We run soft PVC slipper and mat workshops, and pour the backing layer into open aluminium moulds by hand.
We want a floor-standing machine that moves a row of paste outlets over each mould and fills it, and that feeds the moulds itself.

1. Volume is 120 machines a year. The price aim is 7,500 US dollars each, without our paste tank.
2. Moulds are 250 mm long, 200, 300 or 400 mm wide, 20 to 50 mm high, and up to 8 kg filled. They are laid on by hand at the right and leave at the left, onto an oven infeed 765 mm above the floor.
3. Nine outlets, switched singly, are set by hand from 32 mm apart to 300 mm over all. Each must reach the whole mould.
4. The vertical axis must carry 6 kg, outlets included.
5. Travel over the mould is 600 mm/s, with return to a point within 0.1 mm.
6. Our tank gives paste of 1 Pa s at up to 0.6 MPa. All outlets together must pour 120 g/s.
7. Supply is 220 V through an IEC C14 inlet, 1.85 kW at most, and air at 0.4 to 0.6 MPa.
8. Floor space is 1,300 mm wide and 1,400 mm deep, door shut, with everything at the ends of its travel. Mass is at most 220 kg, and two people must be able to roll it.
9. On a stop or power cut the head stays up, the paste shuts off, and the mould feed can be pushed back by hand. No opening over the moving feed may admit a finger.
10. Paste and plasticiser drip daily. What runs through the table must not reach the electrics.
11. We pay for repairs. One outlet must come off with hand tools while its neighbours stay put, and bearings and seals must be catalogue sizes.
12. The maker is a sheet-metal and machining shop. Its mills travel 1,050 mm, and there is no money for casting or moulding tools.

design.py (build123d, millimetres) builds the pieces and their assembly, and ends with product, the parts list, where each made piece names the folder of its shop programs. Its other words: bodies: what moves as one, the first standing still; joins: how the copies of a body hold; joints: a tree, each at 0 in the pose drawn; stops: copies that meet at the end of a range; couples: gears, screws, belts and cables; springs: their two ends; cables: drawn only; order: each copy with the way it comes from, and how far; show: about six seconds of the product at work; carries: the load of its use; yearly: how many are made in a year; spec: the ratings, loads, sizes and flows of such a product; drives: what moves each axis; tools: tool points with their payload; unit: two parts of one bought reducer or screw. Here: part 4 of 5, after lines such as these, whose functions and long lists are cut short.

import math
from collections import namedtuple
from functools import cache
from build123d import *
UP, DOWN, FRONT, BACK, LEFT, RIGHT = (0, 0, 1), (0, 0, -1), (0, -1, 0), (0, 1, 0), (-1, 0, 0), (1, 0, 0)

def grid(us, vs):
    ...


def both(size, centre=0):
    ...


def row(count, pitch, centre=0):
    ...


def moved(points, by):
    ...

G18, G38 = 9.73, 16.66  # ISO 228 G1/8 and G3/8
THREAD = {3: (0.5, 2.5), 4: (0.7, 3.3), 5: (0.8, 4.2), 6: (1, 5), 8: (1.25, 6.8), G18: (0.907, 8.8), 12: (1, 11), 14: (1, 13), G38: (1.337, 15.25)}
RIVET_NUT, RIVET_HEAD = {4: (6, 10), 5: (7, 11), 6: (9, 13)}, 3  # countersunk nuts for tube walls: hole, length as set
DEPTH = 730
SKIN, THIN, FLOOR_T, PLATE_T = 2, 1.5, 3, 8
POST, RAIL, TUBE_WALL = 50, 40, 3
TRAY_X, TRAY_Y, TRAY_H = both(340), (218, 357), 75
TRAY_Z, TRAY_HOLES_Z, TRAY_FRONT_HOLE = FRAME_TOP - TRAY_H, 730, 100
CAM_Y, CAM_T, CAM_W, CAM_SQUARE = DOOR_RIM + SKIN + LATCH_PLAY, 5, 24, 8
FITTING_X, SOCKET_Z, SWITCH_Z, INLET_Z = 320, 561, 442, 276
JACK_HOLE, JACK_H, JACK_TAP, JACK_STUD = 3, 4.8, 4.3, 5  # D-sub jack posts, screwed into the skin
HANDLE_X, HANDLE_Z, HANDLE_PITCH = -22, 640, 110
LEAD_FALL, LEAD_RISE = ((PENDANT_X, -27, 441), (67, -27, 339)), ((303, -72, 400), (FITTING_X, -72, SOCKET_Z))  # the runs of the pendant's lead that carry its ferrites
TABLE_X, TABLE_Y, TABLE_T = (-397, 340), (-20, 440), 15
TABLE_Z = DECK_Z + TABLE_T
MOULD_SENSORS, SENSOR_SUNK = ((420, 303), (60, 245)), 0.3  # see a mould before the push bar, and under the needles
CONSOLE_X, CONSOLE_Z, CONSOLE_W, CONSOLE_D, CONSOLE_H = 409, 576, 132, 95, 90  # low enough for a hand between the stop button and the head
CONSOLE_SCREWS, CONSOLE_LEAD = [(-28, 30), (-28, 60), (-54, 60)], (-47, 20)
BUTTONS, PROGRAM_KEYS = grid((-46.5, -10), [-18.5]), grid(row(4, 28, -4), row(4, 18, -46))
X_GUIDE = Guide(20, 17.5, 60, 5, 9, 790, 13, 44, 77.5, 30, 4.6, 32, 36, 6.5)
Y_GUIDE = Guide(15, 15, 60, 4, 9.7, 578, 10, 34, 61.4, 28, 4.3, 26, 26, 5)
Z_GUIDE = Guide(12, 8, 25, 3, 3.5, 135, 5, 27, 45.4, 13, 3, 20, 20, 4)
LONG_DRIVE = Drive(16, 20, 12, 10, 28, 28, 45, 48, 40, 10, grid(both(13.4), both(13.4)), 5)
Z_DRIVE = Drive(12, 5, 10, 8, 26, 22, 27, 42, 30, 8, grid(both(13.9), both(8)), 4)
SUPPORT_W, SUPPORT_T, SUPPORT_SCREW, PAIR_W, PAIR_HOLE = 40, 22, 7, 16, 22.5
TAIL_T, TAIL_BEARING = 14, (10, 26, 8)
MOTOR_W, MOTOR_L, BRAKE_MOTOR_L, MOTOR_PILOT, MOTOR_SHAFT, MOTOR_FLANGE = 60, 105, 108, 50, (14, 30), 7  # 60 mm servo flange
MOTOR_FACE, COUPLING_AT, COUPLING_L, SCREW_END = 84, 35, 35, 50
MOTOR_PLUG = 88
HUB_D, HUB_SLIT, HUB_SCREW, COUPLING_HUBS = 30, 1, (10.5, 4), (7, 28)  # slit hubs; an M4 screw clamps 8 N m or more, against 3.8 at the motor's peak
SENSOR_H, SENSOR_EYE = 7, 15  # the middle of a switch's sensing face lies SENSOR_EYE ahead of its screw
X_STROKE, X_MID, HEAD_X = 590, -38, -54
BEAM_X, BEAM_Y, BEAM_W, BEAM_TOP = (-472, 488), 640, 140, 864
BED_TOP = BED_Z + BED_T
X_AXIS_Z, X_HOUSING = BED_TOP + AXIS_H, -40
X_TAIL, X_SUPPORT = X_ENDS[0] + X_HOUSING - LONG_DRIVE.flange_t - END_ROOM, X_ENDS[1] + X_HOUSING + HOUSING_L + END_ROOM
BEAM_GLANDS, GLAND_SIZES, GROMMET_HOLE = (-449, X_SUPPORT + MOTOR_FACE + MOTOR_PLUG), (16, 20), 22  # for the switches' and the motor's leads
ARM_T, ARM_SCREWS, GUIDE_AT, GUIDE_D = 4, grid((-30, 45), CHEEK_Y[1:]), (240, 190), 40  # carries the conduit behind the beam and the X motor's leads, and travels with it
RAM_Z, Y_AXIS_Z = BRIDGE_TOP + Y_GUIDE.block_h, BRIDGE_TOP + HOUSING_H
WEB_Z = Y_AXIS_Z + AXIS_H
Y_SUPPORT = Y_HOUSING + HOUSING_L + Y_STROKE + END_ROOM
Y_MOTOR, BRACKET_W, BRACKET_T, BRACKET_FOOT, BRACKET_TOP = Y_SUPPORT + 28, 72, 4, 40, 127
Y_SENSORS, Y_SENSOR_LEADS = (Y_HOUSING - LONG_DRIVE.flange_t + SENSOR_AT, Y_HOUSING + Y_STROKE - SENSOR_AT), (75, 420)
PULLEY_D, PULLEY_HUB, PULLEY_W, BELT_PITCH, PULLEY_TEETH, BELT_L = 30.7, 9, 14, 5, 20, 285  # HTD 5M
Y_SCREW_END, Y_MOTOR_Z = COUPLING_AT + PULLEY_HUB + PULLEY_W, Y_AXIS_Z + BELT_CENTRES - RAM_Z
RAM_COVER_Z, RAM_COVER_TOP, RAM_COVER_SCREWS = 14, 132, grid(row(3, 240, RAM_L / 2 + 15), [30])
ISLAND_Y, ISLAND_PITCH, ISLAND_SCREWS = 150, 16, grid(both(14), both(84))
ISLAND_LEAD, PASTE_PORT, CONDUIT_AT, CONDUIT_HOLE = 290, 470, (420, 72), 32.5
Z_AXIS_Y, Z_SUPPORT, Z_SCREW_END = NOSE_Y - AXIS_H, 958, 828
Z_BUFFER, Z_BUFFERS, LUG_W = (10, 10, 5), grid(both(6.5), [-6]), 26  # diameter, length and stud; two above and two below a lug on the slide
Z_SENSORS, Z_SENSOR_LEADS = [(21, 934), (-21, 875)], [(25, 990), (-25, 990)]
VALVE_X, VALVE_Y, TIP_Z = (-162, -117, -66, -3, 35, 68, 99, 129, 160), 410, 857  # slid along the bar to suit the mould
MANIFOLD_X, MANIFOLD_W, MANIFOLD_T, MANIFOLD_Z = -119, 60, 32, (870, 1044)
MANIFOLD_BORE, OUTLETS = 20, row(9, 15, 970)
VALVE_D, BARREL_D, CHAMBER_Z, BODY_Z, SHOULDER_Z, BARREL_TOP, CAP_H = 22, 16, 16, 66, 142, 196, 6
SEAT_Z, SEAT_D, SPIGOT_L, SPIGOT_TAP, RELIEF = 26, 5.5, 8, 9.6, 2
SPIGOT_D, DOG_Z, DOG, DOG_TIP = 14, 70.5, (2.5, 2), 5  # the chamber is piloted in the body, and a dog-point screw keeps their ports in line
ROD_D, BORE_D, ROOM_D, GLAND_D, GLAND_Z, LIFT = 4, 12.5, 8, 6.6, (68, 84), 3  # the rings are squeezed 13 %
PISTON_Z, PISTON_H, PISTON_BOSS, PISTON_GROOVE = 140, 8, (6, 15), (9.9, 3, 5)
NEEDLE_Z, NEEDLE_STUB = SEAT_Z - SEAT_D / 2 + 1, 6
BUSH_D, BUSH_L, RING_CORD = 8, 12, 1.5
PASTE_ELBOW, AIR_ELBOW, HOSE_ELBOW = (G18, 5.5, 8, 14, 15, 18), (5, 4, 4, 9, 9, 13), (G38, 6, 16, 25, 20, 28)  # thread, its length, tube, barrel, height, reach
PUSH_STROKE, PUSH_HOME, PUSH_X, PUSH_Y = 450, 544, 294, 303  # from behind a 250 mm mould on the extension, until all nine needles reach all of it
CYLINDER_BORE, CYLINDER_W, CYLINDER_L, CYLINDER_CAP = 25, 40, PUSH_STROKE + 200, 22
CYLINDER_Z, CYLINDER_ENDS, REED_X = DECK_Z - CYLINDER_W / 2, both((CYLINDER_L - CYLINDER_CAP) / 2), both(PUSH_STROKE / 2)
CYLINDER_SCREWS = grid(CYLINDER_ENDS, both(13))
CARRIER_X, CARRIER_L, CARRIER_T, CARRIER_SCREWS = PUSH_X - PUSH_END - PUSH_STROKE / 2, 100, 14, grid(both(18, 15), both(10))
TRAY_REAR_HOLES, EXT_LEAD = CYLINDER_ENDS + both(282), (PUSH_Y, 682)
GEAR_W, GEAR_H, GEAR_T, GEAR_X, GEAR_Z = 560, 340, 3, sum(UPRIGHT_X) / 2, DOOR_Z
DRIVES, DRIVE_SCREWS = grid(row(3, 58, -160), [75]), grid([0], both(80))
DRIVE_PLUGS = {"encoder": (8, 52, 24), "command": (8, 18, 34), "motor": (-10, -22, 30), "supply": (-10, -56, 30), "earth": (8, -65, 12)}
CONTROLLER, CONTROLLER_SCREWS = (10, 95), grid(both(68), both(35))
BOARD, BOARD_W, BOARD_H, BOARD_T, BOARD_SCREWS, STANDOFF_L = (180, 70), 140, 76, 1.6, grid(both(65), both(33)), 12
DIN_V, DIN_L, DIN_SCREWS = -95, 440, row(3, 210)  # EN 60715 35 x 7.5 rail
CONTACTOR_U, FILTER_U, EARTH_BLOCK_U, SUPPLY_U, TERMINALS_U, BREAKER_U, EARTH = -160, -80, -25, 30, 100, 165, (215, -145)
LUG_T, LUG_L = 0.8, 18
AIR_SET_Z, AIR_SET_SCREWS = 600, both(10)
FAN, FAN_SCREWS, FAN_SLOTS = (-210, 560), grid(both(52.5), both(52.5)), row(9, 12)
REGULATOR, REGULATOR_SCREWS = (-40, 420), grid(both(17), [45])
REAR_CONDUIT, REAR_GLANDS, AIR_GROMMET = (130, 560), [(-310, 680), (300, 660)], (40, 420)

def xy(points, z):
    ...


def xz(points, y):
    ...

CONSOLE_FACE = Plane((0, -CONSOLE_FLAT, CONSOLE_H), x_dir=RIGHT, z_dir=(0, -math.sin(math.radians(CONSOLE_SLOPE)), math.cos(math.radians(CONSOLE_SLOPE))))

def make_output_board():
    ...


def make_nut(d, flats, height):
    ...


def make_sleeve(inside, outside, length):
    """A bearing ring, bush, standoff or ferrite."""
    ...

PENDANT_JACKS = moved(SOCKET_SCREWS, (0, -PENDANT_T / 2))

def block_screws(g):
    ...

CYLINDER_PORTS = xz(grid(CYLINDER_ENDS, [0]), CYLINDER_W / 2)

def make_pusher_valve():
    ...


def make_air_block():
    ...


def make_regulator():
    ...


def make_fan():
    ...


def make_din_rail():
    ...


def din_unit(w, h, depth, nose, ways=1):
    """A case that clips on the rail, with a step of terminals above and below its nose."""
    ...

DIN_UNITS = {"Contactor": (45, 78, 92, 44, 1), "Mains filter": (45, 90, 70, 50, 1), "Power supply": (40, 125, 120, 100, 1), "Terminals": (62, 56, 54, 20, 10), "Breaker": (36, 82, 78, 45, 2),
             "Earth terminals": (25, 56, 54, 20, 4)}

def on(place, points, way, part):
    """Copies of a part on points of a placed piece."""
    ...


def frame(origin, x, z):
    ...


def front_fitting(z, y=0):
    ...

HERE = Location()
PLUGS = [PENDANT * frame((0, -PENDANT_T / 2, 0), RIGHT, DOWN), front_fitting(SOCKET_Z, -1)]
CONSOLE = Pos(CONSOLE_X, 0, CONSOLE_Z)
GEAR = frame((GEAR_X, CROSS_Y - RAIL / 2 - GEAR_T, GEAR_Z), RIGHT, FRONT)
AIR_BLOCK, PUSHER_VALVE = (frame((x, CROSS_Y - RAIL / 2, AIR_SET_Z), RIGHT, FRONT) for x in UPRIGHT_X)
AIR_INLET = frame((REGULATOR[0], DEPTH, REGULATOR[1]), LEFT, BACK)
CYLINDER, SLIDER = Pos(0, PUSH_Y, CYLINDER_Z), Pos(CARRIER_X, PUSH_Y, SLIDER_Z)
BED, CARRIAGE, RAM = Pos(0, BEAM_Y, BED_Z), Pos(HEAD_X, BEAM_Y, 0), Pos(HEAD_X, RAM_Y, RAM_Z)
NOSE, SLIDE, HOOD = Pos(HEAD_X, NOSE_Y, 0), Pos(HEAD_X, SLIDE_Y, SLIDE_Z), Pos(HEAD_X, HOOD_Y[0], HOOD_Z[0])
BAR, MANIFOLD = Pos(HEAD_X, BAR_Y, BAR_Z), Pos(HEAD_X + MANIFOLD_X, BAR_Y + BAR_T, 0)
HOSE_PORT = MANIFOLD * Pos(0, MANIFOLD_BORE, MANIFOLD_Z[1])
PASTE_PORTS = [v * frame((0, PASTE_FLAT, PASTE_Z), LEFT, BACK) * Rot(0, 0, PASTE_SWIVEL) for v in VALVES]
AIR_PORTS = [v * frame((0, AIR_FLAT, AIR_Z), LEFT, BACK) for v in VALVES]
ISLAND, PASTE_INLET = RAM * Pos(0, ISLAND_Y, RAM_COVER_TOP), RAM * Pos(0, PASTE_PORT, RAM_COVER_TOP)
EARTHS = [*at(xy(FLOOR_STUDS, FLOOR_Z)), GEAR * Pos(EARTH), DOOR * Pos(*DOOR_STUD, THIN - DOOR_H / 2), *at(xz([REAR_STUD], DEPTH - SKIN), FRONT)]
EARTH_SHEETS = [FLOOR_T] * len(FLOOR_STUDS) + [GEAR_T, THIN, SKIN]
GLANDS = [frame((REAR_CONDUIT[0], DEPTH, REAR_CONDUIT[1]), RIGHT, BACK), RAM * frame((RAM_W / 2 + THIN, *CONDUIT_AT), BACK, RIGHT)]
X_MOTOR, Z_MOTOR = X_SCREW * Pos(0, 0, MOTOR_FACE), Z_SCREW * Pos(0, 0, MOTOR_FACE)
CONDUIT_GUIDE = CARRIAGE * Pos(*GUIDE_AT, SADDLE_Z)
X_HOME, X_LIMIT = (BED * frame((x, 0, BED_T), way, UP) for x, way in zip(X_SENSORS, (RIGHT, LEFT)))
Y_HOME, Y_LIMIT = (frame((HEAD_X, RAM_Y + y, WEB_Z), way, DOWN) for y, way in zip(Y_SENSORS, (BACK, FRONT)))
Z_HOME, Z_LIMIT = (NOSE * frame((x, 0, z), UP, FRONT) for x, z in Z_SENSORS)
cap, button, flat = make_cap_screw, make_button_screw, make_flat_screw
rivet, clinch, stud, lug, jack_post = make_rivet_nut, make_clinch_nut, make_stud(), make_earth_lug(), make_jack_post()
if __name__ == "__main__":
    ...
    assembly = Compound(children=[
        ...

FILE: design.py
        GEAR * Pos(0, DIN_V) * make_din_rail(),  # DIN rail-1
        *on(GEAR, xy(grid(DIN_SCREWS, [DIN_V]), 1), UP, button(4, 8)),  # DIN screw
        GEAR * Pos(CONTACTOR_U, DIN_V) * din_unit(*DIN_UNITS["Contactor"]),  # Contactor-1
        GEAR * Pos(FILTER_U, DIN_V) * din_unit(*DIN_UNITS["Mains filter"]),  # Mains filter-1
        GEAR * Pos(SUPPLY_U, DIN_V) * din_unit(*DIN_UNITS["Power supply"]),  # Power supply-1
        GEAR * Pos(TERMINALS_U, DIN_V) * din_unit(*DIN_UNITS["Terminals"]),  # Terminals-1
        GEAR * Pos(BREAKER_U, DIN_V) * din_unit(*DIN_UNITS["Breaker"]),  # Breaker-1
        GEAR * Pos(EARTH_BLOCK_U, DIN_V) * din_unit(*DIN_UNITS["Earth terminals"]),  # Earth terminals-1
        *[place * Pos(0, 0, -t) * stud for place, t in zip(EARTHS, EARTH_SHEETS)],  # Earth stud
        *[place * make_sleeve(5.3, 10, LUG_T) for place in EARTHS],  # Earth lock washer
        *[place * Pos(0, 0, LUG_T) * lug for place in EARTHS],  # Earth lug
        *[place * Pos(0, 0, 2 * LUG_T) * make_nut(5, 8, 4.7) for place in EARTHS],  # Earth nut
        *on(GEAR, xy(moved(BOARD_SCREWS, BOARD), -GEAR_T), UP, make_sleeve(3, 4.2, STANDOFF_L)),  # Standoff
        GEAR * Pos(*BOARD, STANDOFF_L - GEAR_T) * make_output_board(),  # Output board-1
        *on(GEAR, xy(moved(BOARD_SCREWS, BOARD), STANDOFF_L - GEAR_T + BOARD_T), UP, button(3, 8)),  # Board screw
        AIR_BLOCK * make_air_block(),  # Air block-1
        PUSHER_VALVE * make_pusher_valve(),  # Pusher valve-1
        *[s for place in (AIR_BLOCK, PUSHER_VALVE) for s in on(place, xy(grid(AIR_SET_SCREWS, [0]), 22), UP, cap(4, 35))],  # Air set screw
        AIR_INLET * make_regulator(),  # Filter regulator-1
        *on(AIR_INLET, xy(REGULATOR_SCREWS, 3), UP, button(4, 8)),  # Regulator screw
        *on(HERE, xz(moved(REGULATOR_SCREWS, REGULATOR), DEPTH - SKIN), FRONT, clinch(4)),  # Regulator nut
        frame((FAN[0], DEPTH - SKIN, FAN[1]), RIGHT, FRONT) * make_fan(),  # Fan-1
        *on(HERE, xz(moved(FAN_SCREWS, FAN), DEPTH), BACK, button(4, 12)),  # Fan screw
    ])


# Cables, tubes and hoses

BOARD_PLUGS = {"supply": (-49, -30), "stop": (-21, -30), "inputs": (30, -30), "needles": (-30, 31), "push": (12, 31), "return": (25, 31), "brake": (38, 31), "contactor": (51, 31)}
GREY, JET, ORANGE, GREEN, CLEAR_TUBE, AIR_TUBE = "#c4c2c8 plastic", "black rubber", "#e07818 plastic", "#2c8a3c plastic", "clear", "#2a7fd0 plastic"
EARTH_WIRE, CONSOLE_EXIT = "#b8c42c plastic", Vector(CONSOLE_X + CONSOLE_LEAD[0], 0, CONSOLE_Z + CONSOLE_LEAD[1])
MAINS, DC = ("#7a4a26 plastic", "#2a5fc0 plastic"), ("#c8281e plastic", "black plastic")


def laid(radius, **bodies):
    """Stations of a way that runs through corners on each body, with round bends."""
    corners = [(body, Vector(p)) for body, points in bodies.items() for p in points]
    spans = [b - a for (_, a), (_, b) in zip(corners, corners[1:])]
    slants = [0, *(math.tan(math.radians(a.get_angle(b)) / 2) for a, b in zip(spans, spans[1:])), 0]
    room = [span.length / max(a + b, 1e-6) for span, a, b in zip(spans, slants, slants[1:])]
    stations = [(*corners[0], spans[0].normalized())]
    for (body, p), a, b, slant, *rooms in zip(corners[1:], spans, spans[1:], slants[1:], room, room[1:]):
        reach = slant * min(radius, *rooms)
        stations += [(body, p - a.normalized() * reach, a.normalized()), (body, p + b.normalized() * reach, b.normalized())]
    return stations + [(*corners[-1], spans[-1].normalized())]


def beside(stations, off):
    """The same way, set off to the side."""
    off, out = Vector(off), []
    for (body, p, way), (_, _, before) in zip(stations, stations[:1] + stations):
        off -= (way + before) * (off.dot(way) / (1 + way.dot(before)))
        out.append((body, p + off, way))
    return out


def cable(d, finish, stations):
    kept = [s for s, before in zip(stations, [None] + stations) if before is None or (s[1] - before[1]).length > 1]
    return {"d": d, "finish": finish, "through": [[body, [round(v, 2) for v in p], [round(v, 4) for v in way]] for body, p, way in kept]}


def spot(place, *point):
    return (place * Pos(*point)).position


def stub(place, point, way, length):
    """A terminal of a placed piece, and the first corner of the lead that leaves it."""
    return [spot(place, *point), spot(place, *(Vector(point) + Vector(way) * length))]


def wire(d, finish, start, end, *via):
    return cable(d, finish, laid(4 * d, cabinet=[*start, *via, *end[::-1]]))


def din(name, u, side, length=16, du=0):
    _, h, depth, _, _ = DIN_UNITS[name]
    return stub(GEAR, (u + du, DIN_V + side * h / 2, depth - 28), (0, side, 0), length)


def drive_plug(axis, name, length, du=0):
    u, v = DRIVE_PLUGS[name][:2]
    return stub(GEAR * Pos(DRIVES["XYZ".index(axis)]), (u + du, v, 147), UP, length)


def controller(u, side, length=150):
    return stub(GEAR * Pos(CONTROLLER), (u, side * 39, 42), UP, length)


def board(name, length=70, du=0):
    mouth = {"supply": 12, "inputs": 7}.get(name, 9)  # the screw plugs that go into the board's headers aren't drawn
    return stub(GEAR * Pos(BOARD), (BOARD_PLUGS[name][0] + du, BOARD_PLUGS[name][1], STANDOFF_L - GEAR_T + BOARD_T + mouth), UP, length - mouth)


def earth_lug(k, length=16):
    return stub(EARTHS[k], (LUG_L, 0, LUG_T + 2.3), RIGHT, length)


def earth_clamp(k, side, length):
    w, *_, ways = DIN_UNITS["Earth terminals"]
    return din("Earth terminals", EARTH_BLOCK_U, side, length, row(ways, w / ways)[k])


def earth_wires():
    """From the floor to the earth terminals, and from these to the plate, the filter, the supply and each drive."""
    feed, plate, drives = earth_clamp(1, -1, 32), earth_clamp(2, -1, 44), [earth_clamp(k, 1, 16) for k in range(len(DRIVES))]
    return [
        wire(3, EARTH_WIRE, earth_lug(1, 30), feed, (308, 230, 190), feed[1] + Vector(FRONT) * 120),
        wire(3, EARTH_WIRE, plate, earth_lug(4, 30), plate[1] + Vector(RIGHT) * 285),
        wire(3, EARTH_WIRE, earth_clamp(0, -1, 32), din("Mains filter", FILTER_U, -1, 15, 17)),
        wire(3, EARTH_WIRE, earth_clamp(3, 1, 68), din("Power supply", SUPPLY_U, 1, 34)),
        *[wire(3, EARTH_WIRE, start, drive_plug(axis, "earth", 31 + 8 * k), start[1] + Vector(FRONT) * (152 + 8 * k)) for k, (axis, start) in enumerate(zip("XYZ", drives))],
    ]


def power_wires(k):
    """Live and plus for k = 0, neutral and minus for k = 1."""
    s, live, dc = 2 * k - 1, MAINS[k], DC[k]
    return [
        wire(3, live, stub(front_fitting(INLET_Z), (-7 * s, 3, -26), DOWN, 60), stub(front_fitting(SWITCH_Z), (-7 * s, -9, -52), DOWN, 34)),
        wire(3, live, stub(front_fitting(SWITCH_Z), (-7 * s, 9, -52), DOWN, 40), din("Breaker", BREAKER_U, 1, 30, -9 * s)),
        wire(3, live, din("Breaker", BREAKER_U, -1, 36 + 2 * s, 9 * s), din("Mains filter", FILTER_U, -1, 32 + 2 * s, -9 * s)),
        wire(3, live, din("Mains filter", FILTER_U, 1, 24 + 2 * s, 5 * s - 10), din("Contactor", CONTACTOR_U, 1, 30 + 2 * s, -5 * s + 8)),
        wire(3, live, din("Mains filter", FILTER_U, 1, 42 + 2 * s, -5 * s + 10), din("Power supply", SUPPLY_U, 1, 24 + 2 * s, 4 * s - 10)),
        *[wire(3, live, din("Contactor", CONTACTOR_U, -1, 20, 14 * (n - 1) + 3 * s), drive_plug(axis, "supply", 20, 3 * s), spot(GEAR, CONTACTOR_U + 14 * (n - 1) + 3 * s, DIN_V - 59, 150)) for n, axis in enumerate("XYZ")],
        wire(2.5, dc, din("Power supply", SUPPLY_U, 1, 18 + 2 * s, -4 * s + 10), din("Terminals", TERMINALS_U, 1, 52 + 2 * s, 3 * s - 22)),
        wire(2.5, dc, din("Terminals", TERMINALS_U, 1, 70, 3 * s - 9), controller(48 + 3 * s, -1, 30)),
        wire(2.5, dc, din("Terminals", TERMINALS_U, 1, 50, 3 * s + 9), board("supply", 50, -2.5 * s)),
        wire(1.6, dc, din("Terminals", TERMINALS_U, 1, 30, 3 * s + 22), stub(HERE, (FAN[0] + 60, DEPTH - 15, FAN[1] - 40 + 2 * s), RIGHT, 40), (100 + 3 * s, 330, 545), (100 + 3 * s, 450, 545)),
        wire(2, dc, board("contactor", 110, 2 * s), din("Contactor", CONTACTOR_U, 1, 40, 3 * s - 14), spot(GEAR, 0, -10 + 2 * s, 140)),
        *[wire(2, dc, board(coil, 60, 2 * s), stub(PUSHER_VALVE, (u + 3 * s, 44, 11), BACK, 16), spot(PUSHER_VALVE, u + 3 * s, 60, 60)) for coil, u in (("push", -71), ("return", 71))],
    ]


def console_wire(k, corners, end):
    """One of fourteen cores that leave the console through the bush in the post."""
    ring = Vector(4, 0, 0).rotate(Axis.Y, 360 * k / 14) + CONSOLE_EXIT
    return wire(1.4, DC[k % 2], corners, end, ring + Vector(0, -16, 0), ring + Vector(0, 120, 0), ring + Vector(-60, 130, -120))


def console_wires():
    face, xs, ys = CONSOLE * CONSOLE_FACE.location, sorted({x for x, _ in PROGRAM_KEYS}), sorted({y for _, y in PROGRAM_KEYS})
    columns = [[spot(face, x - 2.2, ys[-1], -17), spot(face, x - 2.2, ys[0] - 10, -17), spot(face, x - 2.2, ys[0] - 10, -30)] for x in xs]
    rows = [[spot(face, xs[-1] + 2.2, y, -19.5), spot(face, xs[0] - 10, y, -19.5)] for y in ys]
    stop, start = ([stub(CONSOLE, (x + dx, y - 4, CONSOLE_H - 36), DOWN, 14) for dx in both(5)] for x, y in BUTTONS)
    told = [stub(CONSOLE, (BUTTONS[0][0] + dx, BUTTONS[0][1] + 1, CONSOLE_H - 36), DOWN, 10) for dx in both(7)]
    ends = [controller(-20 + 4 * k, -1) for k in range(12)] + [board("stop", 160, du) for du in both(2)]
    return [console_wire(k, corners, end) for k, (corners, end) in enumerate(zip(columns + rows + start + told + stop, ends))]


def ram_points(*points):
    return [spot(RAM, *p) for p in points]


CONDUIT = laid(110, ram=[spot(GLANDS[1], 0, 0, 8), spot(GLANDS[1], 0, 0, 105)], carriage=[spot(CONDUIT_GUIDE, 0, 0, 75), spot(CONDUIT_GUIDE, 0, 0, -170)],
               cabinet=[(205, 1080, 300), (REAR_CONDUIT[0], DEPTH + 130, 300), spot(GLANDS[0], 0, 0, 130), spot(GLANDS[0], 0, 0, 8)])


def through_conduit(d, finish, ring, angle, on_ram, in_cabinet):
    """A lead from a unit on the ram to one in the cabinet; ring and angle give its place in the bundle."""
    inside = beside(CONDUIT, Vector(0, ring, 0).rotate(Axis.X, angle))
    (_, a, a_way), (_, b, b_way) = inside[0], inside[-1]
    turn = on_ram[-1].X if on_ram[-1].X < HEAD_X + 10 else HEAD_X
    return cable(d, finish, laid(4 * d, ram=[*on_ram, (turn, a.Y, a.Z), a]) + inside + laid(4 * d, cabinet=[b, b + b_way * 200, *in_cabinet[::-1]]))


def y_motor_lead(dz):
    x, y, z = MOTOR_W / 2 + 4.5, Y_MOTOR - MOTOR_PLUG - 8, Y_MOTOR_Z + dz
    return ram_points((x, y, z), (x, 340, z), (-25, 340, z))


def z_motor_lead(y, z, x):
    return [*stub(Z_MOTOR, (-MOTOR_W / 2 - 9, -y, MOTOR_PLUG + z), LEFT, 25), spot(RAM, 64, 20, Z_MOTOR.position.Z + MOTOR_PLUG + z - RAM_Z), *ram_points((x, 20, 72 + 2 * z), (-20, 200, 72 + 2 * z))]


def over_plate(end, z):
    """Corners that bring a lead from behind the plate over its top edge to a terminal."""
    return [*end, (end[1].X, end[1].Y, z), (end[1].X, 440, z)]


def x_motor_lead(finish, s, end):
    x, z = REAR_GLANDS[1][0], REAR_GLANDS[1][1] + 4 * s
    return wire(6, finish, stub(X_MOTOR, (MOTOR_W / 2 + 9, 4 * s, MOTOR_PLUG), RIGHT, 110), end, (x, DEPTH + 60, z), (x, 560, z))


def x_switch_lead(s, on_bed, u):
    """Along the bed, under the tail support and through the beam's left gland."""
    x, z, (rear_x, rear_z) = BEAM_GLANDS[0] + 1.6 * s, BED_TOP + SENSOR_H / 2 - 1, REAR_GLANDS[0]
    return wire(3, JET, on_bed, over_plate(controller(u, 1, 40), 620), (X_TAIL + 13, on_bed[-1].Y, z), (X_TAIL + 2, BEAM_Y + 2 * s, z), (x, BEAM_Y + 2 * s, z), (x, BEAM_Y + 20, z),
                (x, BEAM_Y + 40, X_AXIS_Z), (x, DEPTH + 40, X_AXIS_Z), (rear_x + 1.6 * s, DEPTH + 40, rear_z), (rear_x + 1.6 * s, 600, rear_z))


def y_switch_lead(switch, hole, rise):
    return [spot(switch, 7, 0, SENSOR_H / 2), *ram_points((0, hole, WEB_Z - RAM_Z - SENSOR_H / 2), (0, hole, rise))]


def z_switch_lead(switch, hole):
    x, z = hole
    return [spot(switch, 7, -math.copysign(4, x), SENSOR_H / 2), spot(NOSE, x, -SENSOR_H / 2, z), *ram_points((x, 60, z - RAM_Z), (x / 5 - 15, 200, 90))]


def reed_lead(k):
    x, y, hole = REED_X[k], PUSH_Y + CYLINDER_W / 2 + 2.5, TRAY_REAR_HOLES[2 + k]
    return wire(3, JET, [Vector(x + math.copysign(11, x), y, CYLINDER_Z), Vector(hole, y, CYLINDER_Z)], controller(18 + 6 * k, 1, 40), (hole, TRAY_Y[1] + 15, TRAY_HOLES_Z), (hole, TRAY_Y[1] + 15, 655), (0.8 * hole, 330, 640))


def cylinder_tube(k):
    start, x = stub(PUSHER_VALVE, (both(9)[k], 31.5, 11), BACK, TRAY_HOLES_Z - AIR_SET_Z - 31.5), CYLINDER_ENDS[k]
    return wire(8, AIR_TUBE, start, [spot(CYLINDER, x, CYLINDER_W / 2 + 18, 0), Vector(x, start[1].Y, TRAY_HOLES_Z)])


def paste_tube(k):
    start, end = stub(MANIFOLD, (-MANIFOLD_W / 2 - 18, MANIFOLD_BORE, OUTLETS[-1 - k]), LEFT, 62 + 2 * k), stub(PASTE_PORTS[k], (0, PASTE_ELBOW[5], PASTE_ELBOW[4]), BACK, 22)
    return cable(8, CLEAR_TUBE, laid(55, head=[*start, (start[1].X, VALVE_Y + 27, 1092 + k), (end[1].X, end[1].Y, 1092 - 6 * k), *end[::-1]]))


def pilot_tube(k):
    start, end = stub(ISLAND, (26, row(9, ISLAND_PITCH)[k], 12), RIGHT, 60), stub(AIR_PORTS[k], (0, AIR_ELBOW[5], AIR_ELBOW[4]), BACK, 62 - 4 * k)
    shrink = 5 * k
    return cable(4, CLEAR_TUBE, laid(70, ram=[*start, (90, 560 + shrink, 1140 - shrink), (235 - shrink, 520 + shrink, 1125 - shrink)],
                                     head=[(232 - shrink, 475, 950 + shrink), (160, 442, 975 + shrink), (135, 433, end[1].Z), *end[::-1]]))


PENDANT_LEAD = laid(60, pendant=[spot(PLUGS[0], 0, 0, 44), *LEAD_FALL],
                    cabinet=[(66, -25, 215), (36, -35, 105), (-12, -75, 76), (-12, -130, 104), (70, -95, 128), (180, -40, 112), (262, -50, 112), (280, -52, 260), *LEAD_RISE, spot(PLUGS[1], 0, 0, 44)])
ISLAND_END, SENSOR_TAIL = ISLAND_Y + 91, TABLE_Z - SENSOR_SUNK - 42

# Supply rails
#   220 V AC, 8.4 A at most: inlet with a 10 A fuse, main switch, 16 A breaker, filter; from there to the 24 V supply, and through the contactor to the three servo drives.
#   24 V DC, 5 A: supply, terminals; controller with pendant and sensors 0.5 A, fan 0.17 A, output board 1.7 A behind its 3 A fuse.
#   24 V held, 1.7 A: the board's rail behind the stop button. Opening it drops the contactor, so that the drives brake their motors by shorting them; the brake falls in and the needles shut.
#     The pusher valve springs to its middle and vents both ends of the cylinder: the bar stops where it is, and a hand can move it.
#     The button latches, and its second contact tells the controller, which keeps all outputs off until start is pressed.
#   Earth: from the inlet to a stud of its own on the welded floor; from three more to the earth terminals, the door and the rear skin.
#     From the earth terminals, one 1.5 mm2 wire a clamp: to the galvanised plate, the filter, the 24 V supply and each drive, and on through the fourth core of its cable to each motor.
#   Air, 0.4 to 0.6 MPa, in PU tube: filter regulator, air block with pressure switch, pusher valve and valve island.
#   Paste, up to 0.6 MPa, in PE tube: the user's tank, coupling on the ram, 16 x 13 hose, distributor, nine 8 x 6 tubes; 140 g/s at 1 Pa s, 200 g/s at 0.7 Pa s.
# Drivers, inputs and their cables
#   X motor (2.8 A, 8.4 A peak) and encoder: drive 1, orange 4 x 0.75 and green 4-pair cable through the beam's right gland.
#   Y motor (2.8 A, 8.4 A peak) and encoder: drive 2, the same cables through the conduit.
#   Z motor (1.6 A, 4.8 A peak) and encoder: drive 3, through the conduit; its brake (0.3 A): board output 12, black 2-core.
#   Needle solenoids (0.1 A each): board outputs 1 to 9, grey 10-core through the conduit. Pusher valve (two coils of 0.13 A): outputs 10 and 11. Contactor coil (0.15 A): output 13.
#   Home and limit switches, two mould sensors, two reed switches and pressure switch: controller inputs, black 3-core leads. The needles open only over a mould.
#   Program keys (4 x 4 matrix) and start button: controller inputs; stop button: the board's stop plug and a controller input; all through the console post. Fan: terminals.
CABLES = [
    cable(6, GREY, PENDANT_LEAD),
    cable(28, JET, CONDUIT),
    *[paste_tube(k) for k in range(9)],
    *[pilot_tube(k) for k in range(9)],
    cable(HOSE_ELBOW[2], CLEAR_TUBE, laid(80, ram=[*stub(PASTE_INLET, (0, -30, 17), FRONT, 50), (-215, 760, 1045)], head=stub(HOSE_PORT, (0, HOSE_ELBOW[5], HOSE_ELBOW[4]), BACK, 70)[::-1])),
    *power_wires(0), *power_wires(1), *console_wires(),
    wire(3, EARTH_WIRE, stub(front_fitting(INLET_Z), (0, 10, -26), DOWN, 80), earth_lug(0, 30)),
    *earth_wires(),
    cable(3, EARTH_WIRE, laid(12, cabinet=[*earth_lug(2, 30), (-230, 150, 260), (-170, 70, 300), (-200, 30, 260)], door=earth_lug(5, 30)[::-1])),
    wire(3, EARTH_WIRE, earth_lug(3, 30), earth_lug(6, 30), (-40, 600, 240), (-30, 690, 290)),
    x_motor_lead(ORANGE, -1, over_plate(drive_plug("X", "motor", 70), 552)),
    x_motor_lead(GREEN, 1, over_plate(drive_plug("X", "encoder", 30), 560)),
    through_conduit(6, ORANGE, 8, 0, y_motor_lead(-8), over_plate(drive_plug("Y", "motor", 70), 570)),
    through_conduit(6, GREEN, 8, 51, y_motor_lead(8), over_plate(drive_plug("Y", "encoder", 30), 580)),
    through_conduit(6, ORANGE, 8, 103, z_motor_lead(-8, 4, 20), over_plate(drive_plug("Z", "motor", 70), 570)),
    through_conduit(6, GREEN, 8, 154, z_motor_lead(8, -4, 10), over_plate(drive_plug("Z", "encoder", 30), 580)),
    through_conduit(4, JET, 8, 206, z_motor_lead(-8, -4, 0), over_plate(board("brake"), 560)),
    through_conduit(6, GREY, 8, 257, ram_points((-4.5, ISLAND_END - 2, RAM_COVER_TOP + 36), (-4.5, ISLAND_LEAD, RAM_COVER_TOP + 36), (-4.5, ISLAND_LEAD, 72)), over_plate(board("needles"), 555)),
    through_conduit(8, AIR_TUBE, 7.5, 309, ram_points((3.5, ISLAND_END, RAM_COVER_TOP + 36), (3.5, ISLAND_LEAD, RAM_COVER_TOP + 36), (3.5, ISLAND_LEAD, 72)),
                    [*stub(AIR_BLOCK, (-16, -29, 11), FRONT, 35), (-306, 300, 536), (-150, 300, 640), (40, 440, 590)]),
    through_conduit(3, JET, 2.15, 354, y_switch_lead(Y_HOME, Y_SENSOR_LEADS[0], 60), over_plate(controller(42, 1, 40), 565)),
    through_conduit(3, JET, 2.15, 84, y_switch_lead(Y_LIMIT, Y_SENSOR_LEADS[1], 52), over_plate(controller(-6, 1, 40), 565)),
    through_conduit(3, JET, 2.15, 174, z_switch_lead(Z_HOME, Z_SENSOR_LEADS[0]), over_plate(controller(48, 1, 40), 565)),
    through_conduit(3, JET, 2.15, 264, z_switch_lead(Z_LIMIT, Z_SENSOR_LEADS[1]), over_plate(controller(0, 1, 40), 565)),
    x_switch_lead(1, stub(X_HOME, (0, 6, SENSOR_H / 2), BACK, 10), 36),
    x_switch_lead(-1, [*stub(X_LIMIT, (7, 0, SENSOR_H / 2), RIGHT, 20), spot(X_LIMIT, 60, 11, SENSOR_H / 2)], -12),
    *[wire(6, GREY, drive_plug(axis, "command", 50), controller(-48 + 12 * k, 1, 155)) for k, axis in enumerate("XYZ")],
    wire(6, GREY, controller(32, -1, 60), board("inputs", 91)),
    wire(6, GREY, stub(front_fitting(SOCKET_Z), (0, 0, -12), DOWN, 90), controller(-40, -1, 170)),
    wire(3, JET, stub(HERE, (*MOULD_SENSORS[0], SENSOR_TAIL), DOWN, SENSOR_TAIL - EXT_LEAD[1]), controller(30, 1, 80), (365, *EXT_LEAD), (365, PUSH_Y, 640), (320, 240, 620)),
    wire(3, JET, stub(HERE, (*MOULD_SENSORS[1], SENSOR_TAIL), DOWN, 22), controller(6, 1, 80), (TRAY_FRONT_HOLE, MOULD_SENSORS[1][1], SENSOR_TAIL - 22),
         (TRAY_FRONT_HOLE, MOULD_SENSORS[1][1], TRAY_HOLES_Z), (TRAY_FRONT_HOLE, TRAY_Y[0] - 20, TRAY_HOLES_Z), (TRAY_FRONT_HOLE, TRAY_Y[0] - 20, 640)),
    reed_lead(0), reed_lead(1),
    wire(3, JET, stub(AIR_BLOCK, (-16, 57, 11), BACK, 14), controller(12, 1, 80), (-250, 380, 671), (-200, 380, 640)),
    wire(8, AIR_TUBE, stub(AIR_INLET, (-34, 0, 32), LEFT, 46), stub(AIR_BLOCK, (46, 0, 11), RIGHT, 70), (AIR_GROMMET[0], 620, AIR_GROMMET[1]), (-130, 480, AIR_SET_Z)),
    wire(8, AIR_TUBE, stub(AIR_BLOCK, (16, -29, 11), FRONT, 35), stub(PUSHER_VALVE, (0, -31.5, 11), FRONT, 34), (-274, 315, 536), (230, 315, 534.5)),
    cylinder_tube(0), cylinder_tube(1),
]


# The product


def made(material, finish, *pieces):
    return {p: {"folder": p.lower().replace(" ", "_"), "material": material, "finish": finish} for p in pieces}


def standard(name, *pieces, **more):
    return {p: {"bought": name, **more} for p in pieces}


def unit(name, finish, material, grams, *pieces, **more):
    return standard(name, *pieces, finish=finish, material=material, grams=grams, **more)


def threads(male, d, pitch, points, way, length):
    """Threads that start on points and run along way."""
    return [{"male": male, "d": d, "pitch": pitch, "from": list(p), "to": list(Vector(p) + Vector(way) * length)} for p in points]


def male(d, pitch, z0, z1):
    return threads(True, d, pitch, [(0, 0, z0)], UP, z1 - z0)


def female(d, pitch, z0, z1):
    return threads(False, d, pitch, [(0, 0, z0)], UP, z1 - z0)


def rivet_nuts(d, grams, *pieces):
    return unit(f"countersunk blind rivet nut M{d}", "zinc steel", "steel", grams, *pieces, set=True, threads=female(d, THREAD[d][0], -RIVET_NUT[d][1], -TUBE_WALL - 2))


def hub_threads(*heights):
    return threads(False, 4, 0.7, [(HUB_SCREW[0], -HUB_SLIT / 2, z) for z in heights], FRONT, 10)


def block_threads(g):
    return threads(False, g.screw, THREAD[g.screw][0], block_screws(g), DOWN, g.depth)


PAINT, BLUE, BRIGHT, BLACK = "#d9d4ce paint", "#0a58c8 paint", "aluminium", "#1c1c1e paint"
DC01, S235, ALU, INOX = "steel DC01", "mild steel S235", "aluminium 6061-T6", "stainless steel 303"
PENDANT_UNIT, FOOT_UNIT, CASTER_UNIT = "teach pendant 24 V 3 W with screen and 28 keys", "levelling foot M16 x 175, 80 mm pad", "swivel caster 75 mm"
HINGE_UNIT, LATCH_UNIT, SWITCH_UNIT = "butt hinge 40 x 34", "flush quarter-turn panel latch 26 x 84, with key lock and detents", "rotary cam switch 2-pole 20 A 250 V"
SERVO, BRAKE_SERVO = "AC servo motor 220 V 400 W 1.27 N m with encoder", "AC servo motor 220 V 200 W 0.64 N m with encoder and 24 V brake"

CYLINDER_UNIT, THRUST, Z_THRUST = f"rodless air cylinder {CYLINDER_BORE} x {PUSH_STROKE}, double-acting, cushioned, with two reed switches", "angular-contact ball bearing pair 7001 DB 12 x 28 x 16", "angular-contact ball bearing pair 7000 DB 10 x 26 x 16"
X_SET, Y_SET, Z_SET = (f"ball screw {drive.d} x {drive.lead}, {length:g} long, with nut"
                       for drive, length in ((LONG_DRIVE, X_SUPPORT - X_TAIL + TAIL_BEARING[2] + SCREW_END), (LONG_DRIVE, Y_SUPPORT + TAIL_BEARING[2] + Y_SCREW_END),
                                             (Z_DRIVE, Z_SUPPORT - Z_SCREW_END + SCREW_END)))
STOP_UNIT, START_UNIT = "push button 22 mm, red, latching, 2 NC 24 V", "push button 22 mm, green, 1 NO 24 V"

PIECES = {
    **made(S235, PAINT, "Hinge post", "Console post", "Rear post", "Long rail", "Front rail", "Side rail", "Extension rail", "Floor rail", "Table rail", "Beam rail", "Upright", "Foot plate", "Caster plate", "Pendant hook",
           "Beam riser", "Drain pipe", "Console plate"),
    **made(DC01, PAINT, "Floor", "Front skin", "Front stiffener", "Left skin", "Right skin", "Rear skin", "Deck", "Door stop", "Extension box", "Console box", "Beam trough", "Beam cover", "Ram cover", "Hood", "Hood top",
           "Drip tray", "Tray end"),
    **made(DC01, BLUE, "Door"),
    **made(S235, "zinc steel", "Latch cam", "Bearing retainer", "Motor bracket", "Conduit arm"),
    **made(S235, "blackened steel", "Beam bed", "Cover rib", "Stop plate"),
    **made("galvanised steel DX51D", "zinc steel", "Gear plate"),
    **made("stainless steel 304", "stainless steel", "Console panel", "Push bar", "Drawbar"),
    **made(ALU, BRIGHT, "Table", "Exit strip", "Fence", "Extension plate", "Pusher slider", "Saddle", "Block spacer", "Screw support", "Z support",
           "Tail support", "Nut housing", "Motor mount", "Ram", "Tube comb", "Valve bar", "Valve holder", "Paste distributor", "Valve body", "Valve cap", "Valve piston"),
    **made(ALU, "black anodised", "Beam end", "Carriage cheek", "Bridge plate", "Nose plate", "Z slide", "Face plate", "Valve chamber"),
    **made(INOX, "stainless steel", "Valve nozzle", "Valve needle"),
    **made("PTFE", "white plastic", "Valve seat"),
    **made("stainless steel 304", "stainless steel", "Valve spring"),
    **made("FR4", "green plastic", "Output board"),
    # Set screws, the needles' threads and all screws on moving links go in with medium threadlocker, which has no join of its own
    **standard("ISO4762 M3x8", "Home screw", "Limit screw", "Island screw", "Paste coupling screw"),
    **standard("ISO4762 M3x10", "Z rail screw"),
    **standard("ISO4762 M3x20", "Z block screw"),
    **standard("ISO4762 M4x6", "Flag screw"),
    **standard("ISO4762 M4x12", "Y block screw", "Holder screw", "X hub screw", "Z hub screw", "Pulley screw"),
    **standard("ISO4762 M4x16", "Y rail screw", "Z flange screw"),
    **standard("ISO4762 M4x35", "Air set screw"),
    **standard("ISO4762 M5x8", "Distributor screw", finish="blackened steel"),
    **standard("ISO4762 M5x12", "Bracket screw"),
    **standard("ISO4762 M5x16", "X rail screw", "Motor screw", "X housing screw", "Y housing screw", "Y support screw", "Stop plate screw", "Nose screw", "Z foot screw", "Face screw", "Bar screw", finish="blackened steel"),
    **standard("ISO4762 M5x16", "Box screw", "Slider screw", "Arm screw"),
    **standard("ISO4762 M5x20", "Flange screw", "Y motor screw"),
    **standard("ISO4762 M5x25", "Tail screw", finish="blackened steel"),
    **standard("ISO4762 M5x45", "X block screw"),
    **standard("ISO4762 M6x12", "Caster bolt"),
    **standard("ISO4762 M6x16", "Beam bolt"),
    **standard("ISO4762 M6x25", "Extension screw", finish="blackened steel"),
    **standard("ISO10642 M5x12", "Exit strip screw", finish="blackened steel"),
    **standard("ISO4762 M6x40", "Cheek screw"),
    **standard("ISO7380 M3x6", "Door leaf screw", "Panel screw"),
    **standard("ISO7380 M3x8", "Post leaf screw", "Switch screw", "Inlet screw", "Board screw", "Comb screw"),
    **standard("ISO7380 M3x20", "Plug screw"),
    **standard("ISO7380 M4x8", "Beam cover screw", "Ram cover screw", "Hood screw", "DIN screw", "Regulator screw"),
    **standard("ISO7380 M4x10", "Unit screw"),
    **standard("ISO7380 M4x12", "Fan screw", "Retainer screw"),
    **standard("STUD M5x16", "Earth stud"),
    **standard("ISO4032 M5", "Earth nut", "Y motor nut"),
    **standard("ISO7380 M5x10", "Cam screw"),
    **standard("ISO7380 M5x12", "Fence screw", "Drawbar screw"),
    **standard("ISO7380 M5x16", "End screw", "Rear screw", "Gear plate screw"),
    **standard("ISO7380 M5x20", "Console screw"),
    **standard("ISO7380 M6x12", "Handle screw"),
    **standard("ISO10642 M4x8", "Buffer screw"),
    **standard("ISO10642 M4x20", "Extension end screw"),
    **standard("ISO10642 M5x25", "Pusher screw", "X foot screw"),
    **standard("ISO10642 M6x30", "Table screw"),
    **standard("ISO4026 M4x6", "Valve screw", finish="blackened steel"),
    **standard("ISO4032 M4", "Stroke nut"),
    **standard("ISO4032 M16", "Foot nut"),
    **standard("CLINCH M3", "Front nut", "Door nut", "Panel nut", "Ram cover nut", "Comb nut"),
    **standard("CLINCH M4", "Extension nut", "Unit nut", "Regulator nut"),
    **rivet_nuts(4, 1.2, "Air set nut"),
    **rivet_nuts(5, 1.8, "Rear nut", "Console nut", "Box nut", "Gear plate nut"),
    **rivet_nuts(6, 3.8, "Table nut"),
    **unit("D-sub jack post M3", "chrome", "brass", 0.8, "Jack post", threads=male(3, 0.5, -JACK_STUD, 0) + female(3, 0.5, JACK_H - JACK_TAP, JACK_H)),
    **standard("ISO2338 4x16", "Nose dowel", "Foot dowel"),
    **standard("ISO2338 8x40", "Cheek dowel"),
    **unit("dog-point set screw ISO 4028 M4 x 6", "stainless steel", "stainless steel 304", 0.4, "Chamber screw", threads=male(4, 0.7, DOG[1] - 6, 0)),
    **standard("STANDOFF M3x12", "Standoff"),
    **standard("BEARING 6000", "Tail inner ring", "Tail outer ring"),
    **standard("ORING 4x1.5", "Paste seal", "Air seal", material="rubber FKM"),
    **standard("ORING 8x1.5", "Nozzle seal", material="rubber FKM"),
    **standard("ORING 9.5x1.5", "Piston seal", material="rubber FKM"),
    **unit("push button 7 mm, 1 NO 24 V", "chrome", "brass", 4, "Program key", threads=male(7, 0.75, -THIN, 3)),
    **unit("thin nut M7 x 0.75", "chrome", "brass", 0.6, "Key nut", threads=female(7, 0.75, 0, 1.8)),
    **unit("socket cap screw M4 x 45, threaded to the head", "blackened steel", "steel", 5, "Stroke screw", threads=male(4, 0.7, -45, 0)),
    **unit("serrated lock washer DIN 6798 A 5.3", "zinc steel", "spring steel", 0.3, "Earth lock washer"),
    **unit("ring lug M5 for 1.5 mm2", "zinc steel", "copper", 1.2, "Earth lug"),
    **unit("weld nut DIN 929 M16", PAINT, S235, 28, "Weld nut", threads=female(16, 2, 0, 13)),
    **unit("thin nut M22 x 1.5", "zinc steel", "steel", 10, "Latch nut", "Button nut", threads=female(22, 1.5, 0, 5)),
    **unit("thin nut M12 x 1", "zinc steel", "steel", 4, "Sensor nut", threads=female(12, 1, 0, 4)),
    **unit("gland nut M32 x 1.5", "black plastic", "PA6", 4, "Gland nut", threads=female(32, 1.5, 0, 6)),
    **unit("cable gland M16 with insert for two 3 mm cables", "black plastic", "PA6", 6, "Sensor gland", threads=male(16, 1.5, -9, 0)),
    **unit("gland nut M16 x 1.5", "black plastic", "PA6", 1.5, "Sensor gland nut", threads=female(16, 1.5, 0, 5)),
    **unit("cable gland M20 with insert for two 6 mm cables", "black plastic", "PA6", 10, "Motor gland", threads=male(20, 1.5, -9, 0)),
    **unit("gland nut M20 x 1.5", "black plastic", "PA6", 2, "Motor gland nut", threads=female(20, 1.5, 0, 5)),
    **unit("ribbed push-in cable bush for a 13 mm hole, 58 long", "black plastic", "PA6", 3, "Lead bush"),
    **unit("conduit gland M32 for 28 mm conduit, with strain relief for its cables", "black plastic", "PA6", 18, "Conduit gland", threads=male(32, 1.5, -10, 0)),
    **unit("sliding guide bush M40 for 28 mm conduit", "black plastic", "PA6", 14, "Conduit guide", threads=male(GUIDE_D, 1.5, -14, 0)),
    **unit("gland nut M40 x 1.5", "black plastic", "PA6", 5, "Guide nut", threads=female(GUIDE_D, 1.5, 0, 6)),
    **unit("open grommet 22 x 17", "black rubber", "rubber", 2, "Grommet", "Ram grommet", "Tray grommet"),
    **unit(FOOT_UNIT, "chrome", "steel", 600, "Foot", threads=male(16, 2, 42, 175)),
    **unit(FOOT_UNIT, "#ff5a14 plastic", "PA6", 35, "Foot pad"),
    **unit(CASTER_UNIT, "zinc steel", "steel", 380, "Caster fork"),
    **unit(CASTER_UNIT, "#b9b69c plastic", "PA6", 130, "Caster wheel"),
    **unit(HINGE_UNIT, "#9a9384 paint", "stainless steel 304", 13, "Post leaf", "Door leaf"),
    **unit(LATCH_UNIT, "chrome", "zinc", 70, "Latch body", threads=threads(True, 22, 1.5, [(0, 0, 0)], BACK, CAM_Y - 0.1)),
    **unit(LATCH_UNIT, "chrome", "zinc", 30, "Latch lever", threads=threads(False, 5, 0.8, [(0, CAM_Y + CAM_T - 0.2, 0)], FRONT, 12.8)),
    **unit("bow handle 110 mm", "black plastic", "PA6-GF30", 50, "Handle", threads=threads(False, 6, 1, xz(grid([0], both(HANDLE_PITCH / 2)), 0), FRONT, 12)),
    **unit(SWITCH_UNIT, "#9d9da0 plastic", "PC V0", 90, "Main switch"),
    **unit(SWITCH_UNIT, "black plastic", "PC V0", 12, "Switch knob"),
    **unit("mains inlet IEC 60320 C14 with fuse 10 A 250 V", "black plastic", "PA6 V0", 18, "Mains inlet"),
    **unit("D-sub 9 socket", "zinc steel", "steel", 7, "Pendant socket"),
    **unit("D-sub 9 plug with hood", "#c4c2c8 plastic", "PVC", 18, "Plug"),
    **unit("ferrite sleeve, moulded on the lead", "#c4c2c8 plastic", "PVC", 22, "Ferrite"),
    **unit(PENDANT_UNIT, "#e2e2ea plastic", "ABS", 430, "Pendant case", threads=threads(False, 3, 0.5, xy(PENDANT_JACKS, -JACK_H), UP, JACK_TAP)),
    **unit(PENDANT_UNIT, "#787ca8 plastic", "PC", 6, "Pendant bezel", "Pendant keypad"),
    **unit(PENDANT_UNIT, "#727272 plastic", "glass", 10, "Pendant screen"),
    **unit(PENDANT_UNIT, "#d8d8e6 plastic", "PC", 0.2, "Number key"),
    **unit(PENDANT_UNIT, "#3c3e58 plastic", "PC", 0.2, "Function key"),
    **unit(PENDANT_UNIT, "#48d0dc plastic", "PC", 0.2, "Jog key"),
    **unit(STOP_UNIT, "chrome", "zinc", 35, "Stop button", threads=male(22, 1.5, -12, 0)),
    **unit(STOP_UNIT, "#d0202a plastic", "PC", 4, "Stop cap"),
    **unit(START_UNIT, "chrome", "zinc", 35, "Start button", threads=male(22, 1.5, -12, 0)),
    **unit(START_UNIT, "#1c9a30 plastic", "PC", 4, "Start cap"),
    **unit("inductive sensor M12, flush, 24 V", "chrome", "brass", 25, "Mould sensor", threads=male(12, 1, -36, 0)),
    **unit("flat inductive sensor 24 V", "#e07818 plastic", "PBT-GF30", 6, "Home switch", "Limit switch"),
    **unit(CYLINDER_UNIT, BRIGHT, ALU, 1300, "Cylinder",
           threads=threads(False, G18, THREAD[G18][0], CYLINDER_PORTS, FRONT, 7) + threads(False, 5, 0.8, xy(CYLINDER_SCREWS, CYLINDER_W / 2), DOWN, 12)),
    **unit(CYLINDER_UNIT, BRIGHT, ALU, 240, "Cylinder carrier", threads=threads(False, 5, 0.8, xy(CARRIER_SCREWS, -CYLINDER_W / 2 - CARRIER_T), UP, 10)),
    **unit("push-in fitting G1/8, 8 mm tube", "chrome", "brass", 14, "Cylinder fitting", threads=male(G18, THREAD[G18][0], -6, 0)),
    **unit("push-in swivel elbow R1/8, taper thread with sealant, 8 mm tube", "black plastic", "PP", 10, "Paste elbow", threads=male(G18, THREAD[G18][0], -PASTE_ELBOW[1], 0)),
    **unit("push-in swivel elbow M5, 4 mm tube", "chrome", "brass", 5, "Air elbow", threads=male(5, 0.8, -AIR_ELBOW[1], 0)),
    **unit("push-in fitting G1/8, 8 mm tube", "stainless steel", "stainless steel 316", 14, "Outlet fitting", threads=male(G18, THREAD[G18][0], -6, 0)),
    **unit("push-in swivel elbow G3/8, 16 mm tube", "white plastic", "PP", 20, "Inlet fitting", threads=male(G38, THREAD[G38][0], -6, 0)),
    **unit("quick coupling for 16 mm paste hose, with foot", "stainless steel", "stainless steel 316", 190, "Paste coupling"),
    **unit("solenoid valve island, nine 3/2 valves, 24 V 2.5 W each", "#3a3c40 plastic", ALU, 620, "Valve island"),
    **unit("solenoid valve 5/3, sprung to an exhaust centre, two coils 24 V 3 W, with two-way throttles and silencers", BRIGHT, ALU, 340, "Pusher valve"),
    **unit("air distributor with pressure switch 24 V", BRIGHT, ALU, 170, "Air block"),
    **unit("filter regulator G1/4 with shut-off valve, gauge and bracket", "#3a3c40 plastic", ALU, 330, "Filter regulator"),
    **unit("profile rail HGR20 x 790", "steel", "bearing steel 100Cr6", 1745, "X rail"),
    **unit("profile rail HGR15 x 578", "steel", "bearing steel 100Cr6", 840, "Y rail"),
    **unit("profile rail MGN12 x 135", "steel", "bearing steel 100Cr6", 88, "Z rail"),
    **unit("linear guide ball block HGH20CA", "steel", "bearing steel 100Cr6", 300, "X block", threads=block_threads(X_GUIDE)),
    **unit("linear guide ball block HGH15CA", "steel", "bearing steel 100Cr6", 180, "Y block", threads=block_threads(Y_GUIDE)),
    **unit("linear guide ball block MGN12H", "steel", "bearing steel 100Cr6", 54, "Z block", threads=block_threads(Z_GUIDE)),
    **unit(X_SET, "steel", "bearing steel 100Cr6", 1095, "X ball screw", threads=male(12, 1, SUPPORT_T, COUPLING_AT - 1)),
    **unit(Y_SET, "steel", "bearing steel 100Cr6", 840, "Y ball screw", threads=male(12, 1, SUPPORT_T, COUPLING_AT - 1)),
    **unit(Z_SET, "steel", "bearing steel 100Cr6", 140, "Z ball screw", threads=male(10, 1, SUPPORT_T, COUPLING_AT - 1)),
    **unit(X_SET, "steel", "case-hardening steel 16MnCr5", 240, "X ball nut"),
    **unit(Y_SET, "steel", "case-hardening steel 16MnCr5", 240, "Y ball nut"),
    **unit(Z_SET, "steel", "case-hardening steel 16MnCr5", 110, "Z ball nut"),
    **unit(THRUST, "steel", "bearing steel 100Cr6", 14, "Thrust inner ring"),
    **unit(THRUST, "steel", "bearing steel 100Cr6", 32, "Thrust outer ring"),
    **unit(Z_THRUST, "steel", "bearing steel 100Cr6", 12, "Z inner ring"),
    **unit(Z_THRUST, "steel", "bearing steel 100Cr6", 28, "Z outer ring"),
    **unit(f"sintered bronze bush {ROD_D} x {BUSH_D} x {BUSH_L}", "#a8763e paint", "sintered bronze", 3, "Needle bush"),
    **unit("bearing lock nut M12 x 1", "blackened steel", "steel C45", 14, "Lock nut", threads=female(12, 1, 0, 11)),
    **unit("bearing lock nut M10 x 1", "blackened steel", "steel C45", 11, "Z lock nut", threads=female(10, 1, 0, 11)),
    **unit(SERVO, BLACK, ALU, 1230, "X motor", "Y motor"),
    **unit(SERVO, "steel", "steel C45", 120, "X motor shaft", "Y motor shaft"),
    **unit(BRAKE_SERVO, BLACK, ALU, 1200, "Z motor"),
    **unit(BRAKE_SERVO, "steel", "steel C45", 120, "Z motor shaft"),
    **unit("flexible shaft coupling 30 x 35 with clamp hubs, 10 to 14", BRIGHT, ALU, 48, "X coupling", threads=hub_threads(*COUPLING_HUBS)),
    **unit("flexible shaft coupling 30 x 35 with clamp hubs, 8 to 14", BRIGHT, ALU, 50, "Z coupling", threads=hub_threads(*COUPLING_HUBS)),
    **unit("timing pulley HTD 5M with clamp hub, 20 teeth, bore 10", BRIGHT, ALU, 37, "Screw pulley", threads=hub_threads(PULLEY_HUB / 2)),
    **unit("timing pulley HTD 5M with clamp hub, 20 teeth, bore 14", BRIGHT, ALU, 32, "Motor pulley", threads=hub_threads(PULLEY_HUB / 2)),
    **unit(f"timing belt HTD {BELT_L}-5M-10", "black rubber", "rubber CR", 10, "Belt"),
    **unit("steel-backed polyurethane damper 40 x 40 x 15 for a ball screw's support", "#c89a2c plastic", "TPU", 30, "X buffer", "Y buffer"),
    **unit("polyurethane buffer 10 x 10 with M4 stud", "#c89a2c plastic", "TPU", 2, "Z buffer", threads=male(4, 0.7, -Z_BUFFER[2], 0)),
    **unit("AC servo drive 220 V 400 W", "#3a3c40 plastic", "PC-ABS V0", 950, "Servo drive"),
    **unit("three-axis dispensing controller 24 V 6 W", "#3a3c40 paint", DC01, 520, "Controller"),
    **unit("DIN rail 35 x 7.5 x 440", "zinc steel", DC01, 150, "DIN rail"),
    **unit("contactor 12 A, coil 24 V, with DIN clip", "#d8d8d8 plastic", "PA6 V0", 480, "Contactor"),
    **unit("mains filter 250 V 10 A, with DIN clip", "zinc steel", "PA6 V0", 320, "Mains filter"),
    **unit("power supply 220 V to 24 V 5 A 120 W, with DIN clip", BRIGHT, ALU, 600, "Power supply"),
    **unit("terminal blocks, 10 ways, with DIN clips", "#8c8c8c plastic", "PA6 V0", 110, "Terminals"),
    **unit("earth terminal blocks, 4 ways, bridged, with DIN clips", EARTH_WIRE, "PA6 V0", 70, "Earth terminals"),
    **unit("circuit breaker 2-pole C16, with DIN clip", "white plastic", "PA6 V0", 210, "Breaker"),
    **unit("fan 120 x 25, 24 V 4 W", "black plastic", "PBT-GF30", 150, "Fan", threads=threads(False, 4, 0.7, xy(FAN_SCREWS, 0), UP, 25)),
}
PIECES["Valve nozzle"]["threads"] = male(12, 1, CHAMBER_Z + RELIEF, SEAT_Z - 2.5)
PIECES["Valve chamber"]["threads"] = female(12, 1, CHAMBER_Z, CHAMBER_Z + SPIGOT_TAP)
PIECES["Valve body"]["threads"] = female(14, 1, BARREL_TOP - SPIGOT_TAP, BARREL_TOP)
PIECES["Valve cap"]["threads"] = male(14, 1, BARREL_TOP - SPIGOT_L, BARREL_TOP - RELIEF) + female(4, 0.7, BARREL_TOP - SPIGOT_L, BARREL_TOP + CAP_H)
PIECES["Valve needle"]["threads"] = male(3, 0.5, PISTON_Z + 1, PISTON_Z + NEEDLE_STUB)
PIECES["Valve piston"]["threads"] = female(3, 0.5, PISTON_Z, PISTON_Z + NEEDLE_STUB + 1)
PIECES["Extension plate"]["threads"], PIECES["Table"]["threads"] = (threads(False, 12, 1, xy([place], 0), UP, TABLE_T) for place in MOULD_SENSORS)

VALVE_PIECES = ("Valve holder", "Holder screw", "Valve screw", "Valve body", "Valve chamber", "Valve nozzle", "Valve cap", "Valve spring", "Needle bush", "Paste seal", "Air seal",
                "Nozzle seal", "Valve seat", "Chamber screw", "Stroke screw", "Stroke nut", "Paste elbow", "Air elbow", "Outlet fitting")
EARTH_PIECES = ("Earth stud", "Earth lock washer", "Earth lug", "Earth nut")
NEEDLE_PIECES = ("Valve needle", "Valve piston", "Piston seal")
COPIES = {
    2: ("Rear post", "Upright", "Post leaf", "Door leaf", "Handle screw", "Inlet screw", "Ferrite", "Jack post", "Extension nut", "Comb nut", "Regulator nut", "Tail screw", "Button nut", "Extension screw", "Extension end screw",
        "Tray end", "Fence", "Exit strip screw", "Drawbar", "Cylinder fitting", "Beam end", "X rail", "Y rail", "Z rail", "X hub screw", "Z hub screw", "X buffer", "Y buffer", "Arm screw", "Cheek dowel",
        "Block spacer", "Carriage cheek", "Y support screw", "Paste coupling screw", "Nose dowel", "Comb screw", "Z block", "Regulator screw", "Pulley screw", "Stop plate screw", "Flag screw", "Distributor screw"),
    3: ("Servo drive", "DIN screw", "Console screw", "Console nut"),
    4: ("Foot plate", "Weld nut", "Caster plate", "Foot", "Foot pad", "Foot nut", "Caster fork", "Caster wheel", "Post leaf screw", "Door leaf screw", "Switch screw", "Jog key", "Box screw",
        "Beam cover screw", "X block", "Y block", "X housing screw", "Y housing screw", "Cheek screw", "Island screw", "Nose screw", "Z foot screw", "Z flange screw", "Face screw",
        "Gear plate screw", "Standoff", "Board screw", "Air set screw", "Fan screw", "Door nut", "Panel nut", "Box nut", "Gear plate nut", "Air set nut", "Z buffer", "X foot screw",
        "Fence screw", "Pusher screw", "Slider screw", "Drawbar screw", "Bracket screw", "Y motor screw", "Y motor nut"),
    5: ("Tray grommet",),
    6: ("Rear screw", "Rear nut", "Front nut", "Table screw", "Ram cover screw", "Ram cover nut"),
    8: ("Table nut", "Z block screw"),
    9: VALVE_PIECES + NEEDLE_PIECES,
    10: ("Z rail screw", "Unit screw"),
    12: ("Number key", "Function key", "Beam bolt"),
    13: ("Unit nut",),
    16: ("Caster bolt", "Program key", "Key nut", "X block screw", "Y block screw"),
    20: ("Y rail screw",),
    26: ("X rail screw",),
}
COUNT = {piece: count for count, pieces in COPIES.items() for piece in pieces}


def every(*pieces):
    """Names of copies: all of a piece, those from-to as (piece, from, to), or the one that is named."""
    names = []
    for p in pieces:
        name, first, last = p if isinstance(p, tuple) else (p, 1, COUNT.get(p, 1))
        names += [name] if name[-1].isdigit() else [f"{name}-{k}" for k in range(first, last + 1)]
    return names


def put(way, travel, *pieces):
    return {"put": every(*pieces), "from": list(way), "travel": travel}


def reach_in(path, *pieces):
    return {"put": every(*pieces), "path": [list(move) for move in path]}


def first(*pieces):
    return {"put": every(*pieces)}


def group(name, way, travel, *steps):
    return [{"group": name, "steps": list(steps)}, {"put": ["@" + name], "from": list(way), "travel": travel}]


def joined(how, piece, *others):
    return [[piece, other, how] for other in every(*others)]


def paired(how, piece, other):
    return [[a, b, how] for a, b in zip(every(piece), every(other))]


def earthing(k, way):
    return [put(way, 20, f"{piece}-{k}") for piece in EARTH_PIECES[1:]]


def buffered(k, piece, way, buffer):
    """Steps that start a group with a piece, and screw buffer k of four to it."""
    return [first(piece), put(way, 20, buffer), put(way, 30, ("Buffer screw", 2 * k - 1, 2 * k))]


def screw_drive(k, outward, inner, outer, lock):
    """Steps that lock a ball screw in its fixed support."""
    return [put(outward, 60, inner, outer), put(outward, 40, f"Bearing retainer-{k}"), put(outward, 40, ("Retainer screw", 4 * k - 3, 4 * k)), put(outward, 40, lock)]


PENDANT_PIECES = ("Pendant case", "Pendant bezel", "Pendant screen", "Pendant keypad", "Number key", "Function key", "Jog key")
ORDER = [
    first("Long rail-1"), put(LEFT, 30, "Hinge post"), put(RIGHT, 30, "Console post"), put(BACK, 30, ("Side rail", 1, 2)), put(UP, 60, "Floor rail"), put(BACK, 30, "Rear post"),
    put(BACK, 70, "Long rail-2"), put(DOWN, 30, "Caster plate"), put(DOWN, 30, "Foot plate"), put(DOWN, 30, "Weld nut"),
    *group("floor", UP, 620, first("Floor"), put(DOWN, 20, ("Earth stud", 1, 4))), put(UP, 30, "Upright"),
    put(UP, 60, "Front rail", "Long rail-3"), put(UP, 60, "Side rail-3", "Extension rail"), put(UP, 60, "Table rail", "Beam rail"),
    put(UP, 20, "Beam riser"), put(UP, 20, "Table nut"), put(FRONT, 20, "Console nut", "Gear plate nut", "Air set nut"), put(RIGHT, 20, "Box nut"), put(BACK, 20, "Rear nut"),
    *group("front", FRONT, 60, first("Front skin"), put(BACK, 30, "Door stop", "Front stiffener", "Front nut")),
    put(FRONT, 20, "Pendant hook"), put(LEFT, 30, "Left skin"), put(RIGHT, 30, "Right skin"),
    *group("deck", UP, 100, first("Deck"), put(DOWN, 20, "Drip tray"), put(DOWN, 20, "Tray end")), put(DOWN, 560, "Drain pipe"),
    reach_in([(0, -30, 0), (0, 0, 60)], ("Tray grommet", 1, 4)), reach_in([(0, 30, 0), (0, 0, 60)], "Tray grommet-5"),
    *[reach_in([(0, 0, 60), (0, -750, 0)], (piece, 1, 4)) for piece in EARTH_PIECES[1:]],
    put(DOWN, 30, "Caster fork", "Caster wheel"), put(DOWN, 100, "Caster bolt"),
    *[step for k in range(1, 5) for step in group(f"foot {k}", DOWN, 80, first(f"Foot-{k}", f"Foot pad-{k}"), put(UP, 140, f"Foot nut-{k}"))],
    put(FRONT, 30, "Handle"), reach_in([(0, 60, 0), (0, 0, -200), (0, -100, 0)], "Handle screw"), put(FRONT, 70, "Main switch", "Switch knob"), put(FRONT, 40, "Switch screw"),
    put(FRONT, 40, "Mains inlet", "Pendant socket"), put(FRONT, 30, "Inlet screw", "Jack post"),
    *[reach_in([(0, -10, 0), (inward, 0, 0), (0, 400, 0)], piece) for piece, inward in (("Air block", 120), ("Pusher valve", -120))], reach_in([(0, -60, 0), (0, 0, -120), (0, -400, 0)], "Air set screw"),
    *group("electrics", FRONT, 450, first("Gear plate"), put(BACK, 20, "Standoff", "Earth stud-5", "Unit nut"), put(FRONT, 20, "Output board", "Servo drive", "Controller", "DIN rail"),
           put(FRONT, 160, "Board screw", "Unit screw", "DIN screw"), put(FRONT, 20, *DIN_UNITS), *earthing(5, FRONT)),
    put(FRONT, 40, "Gear plate screw"),
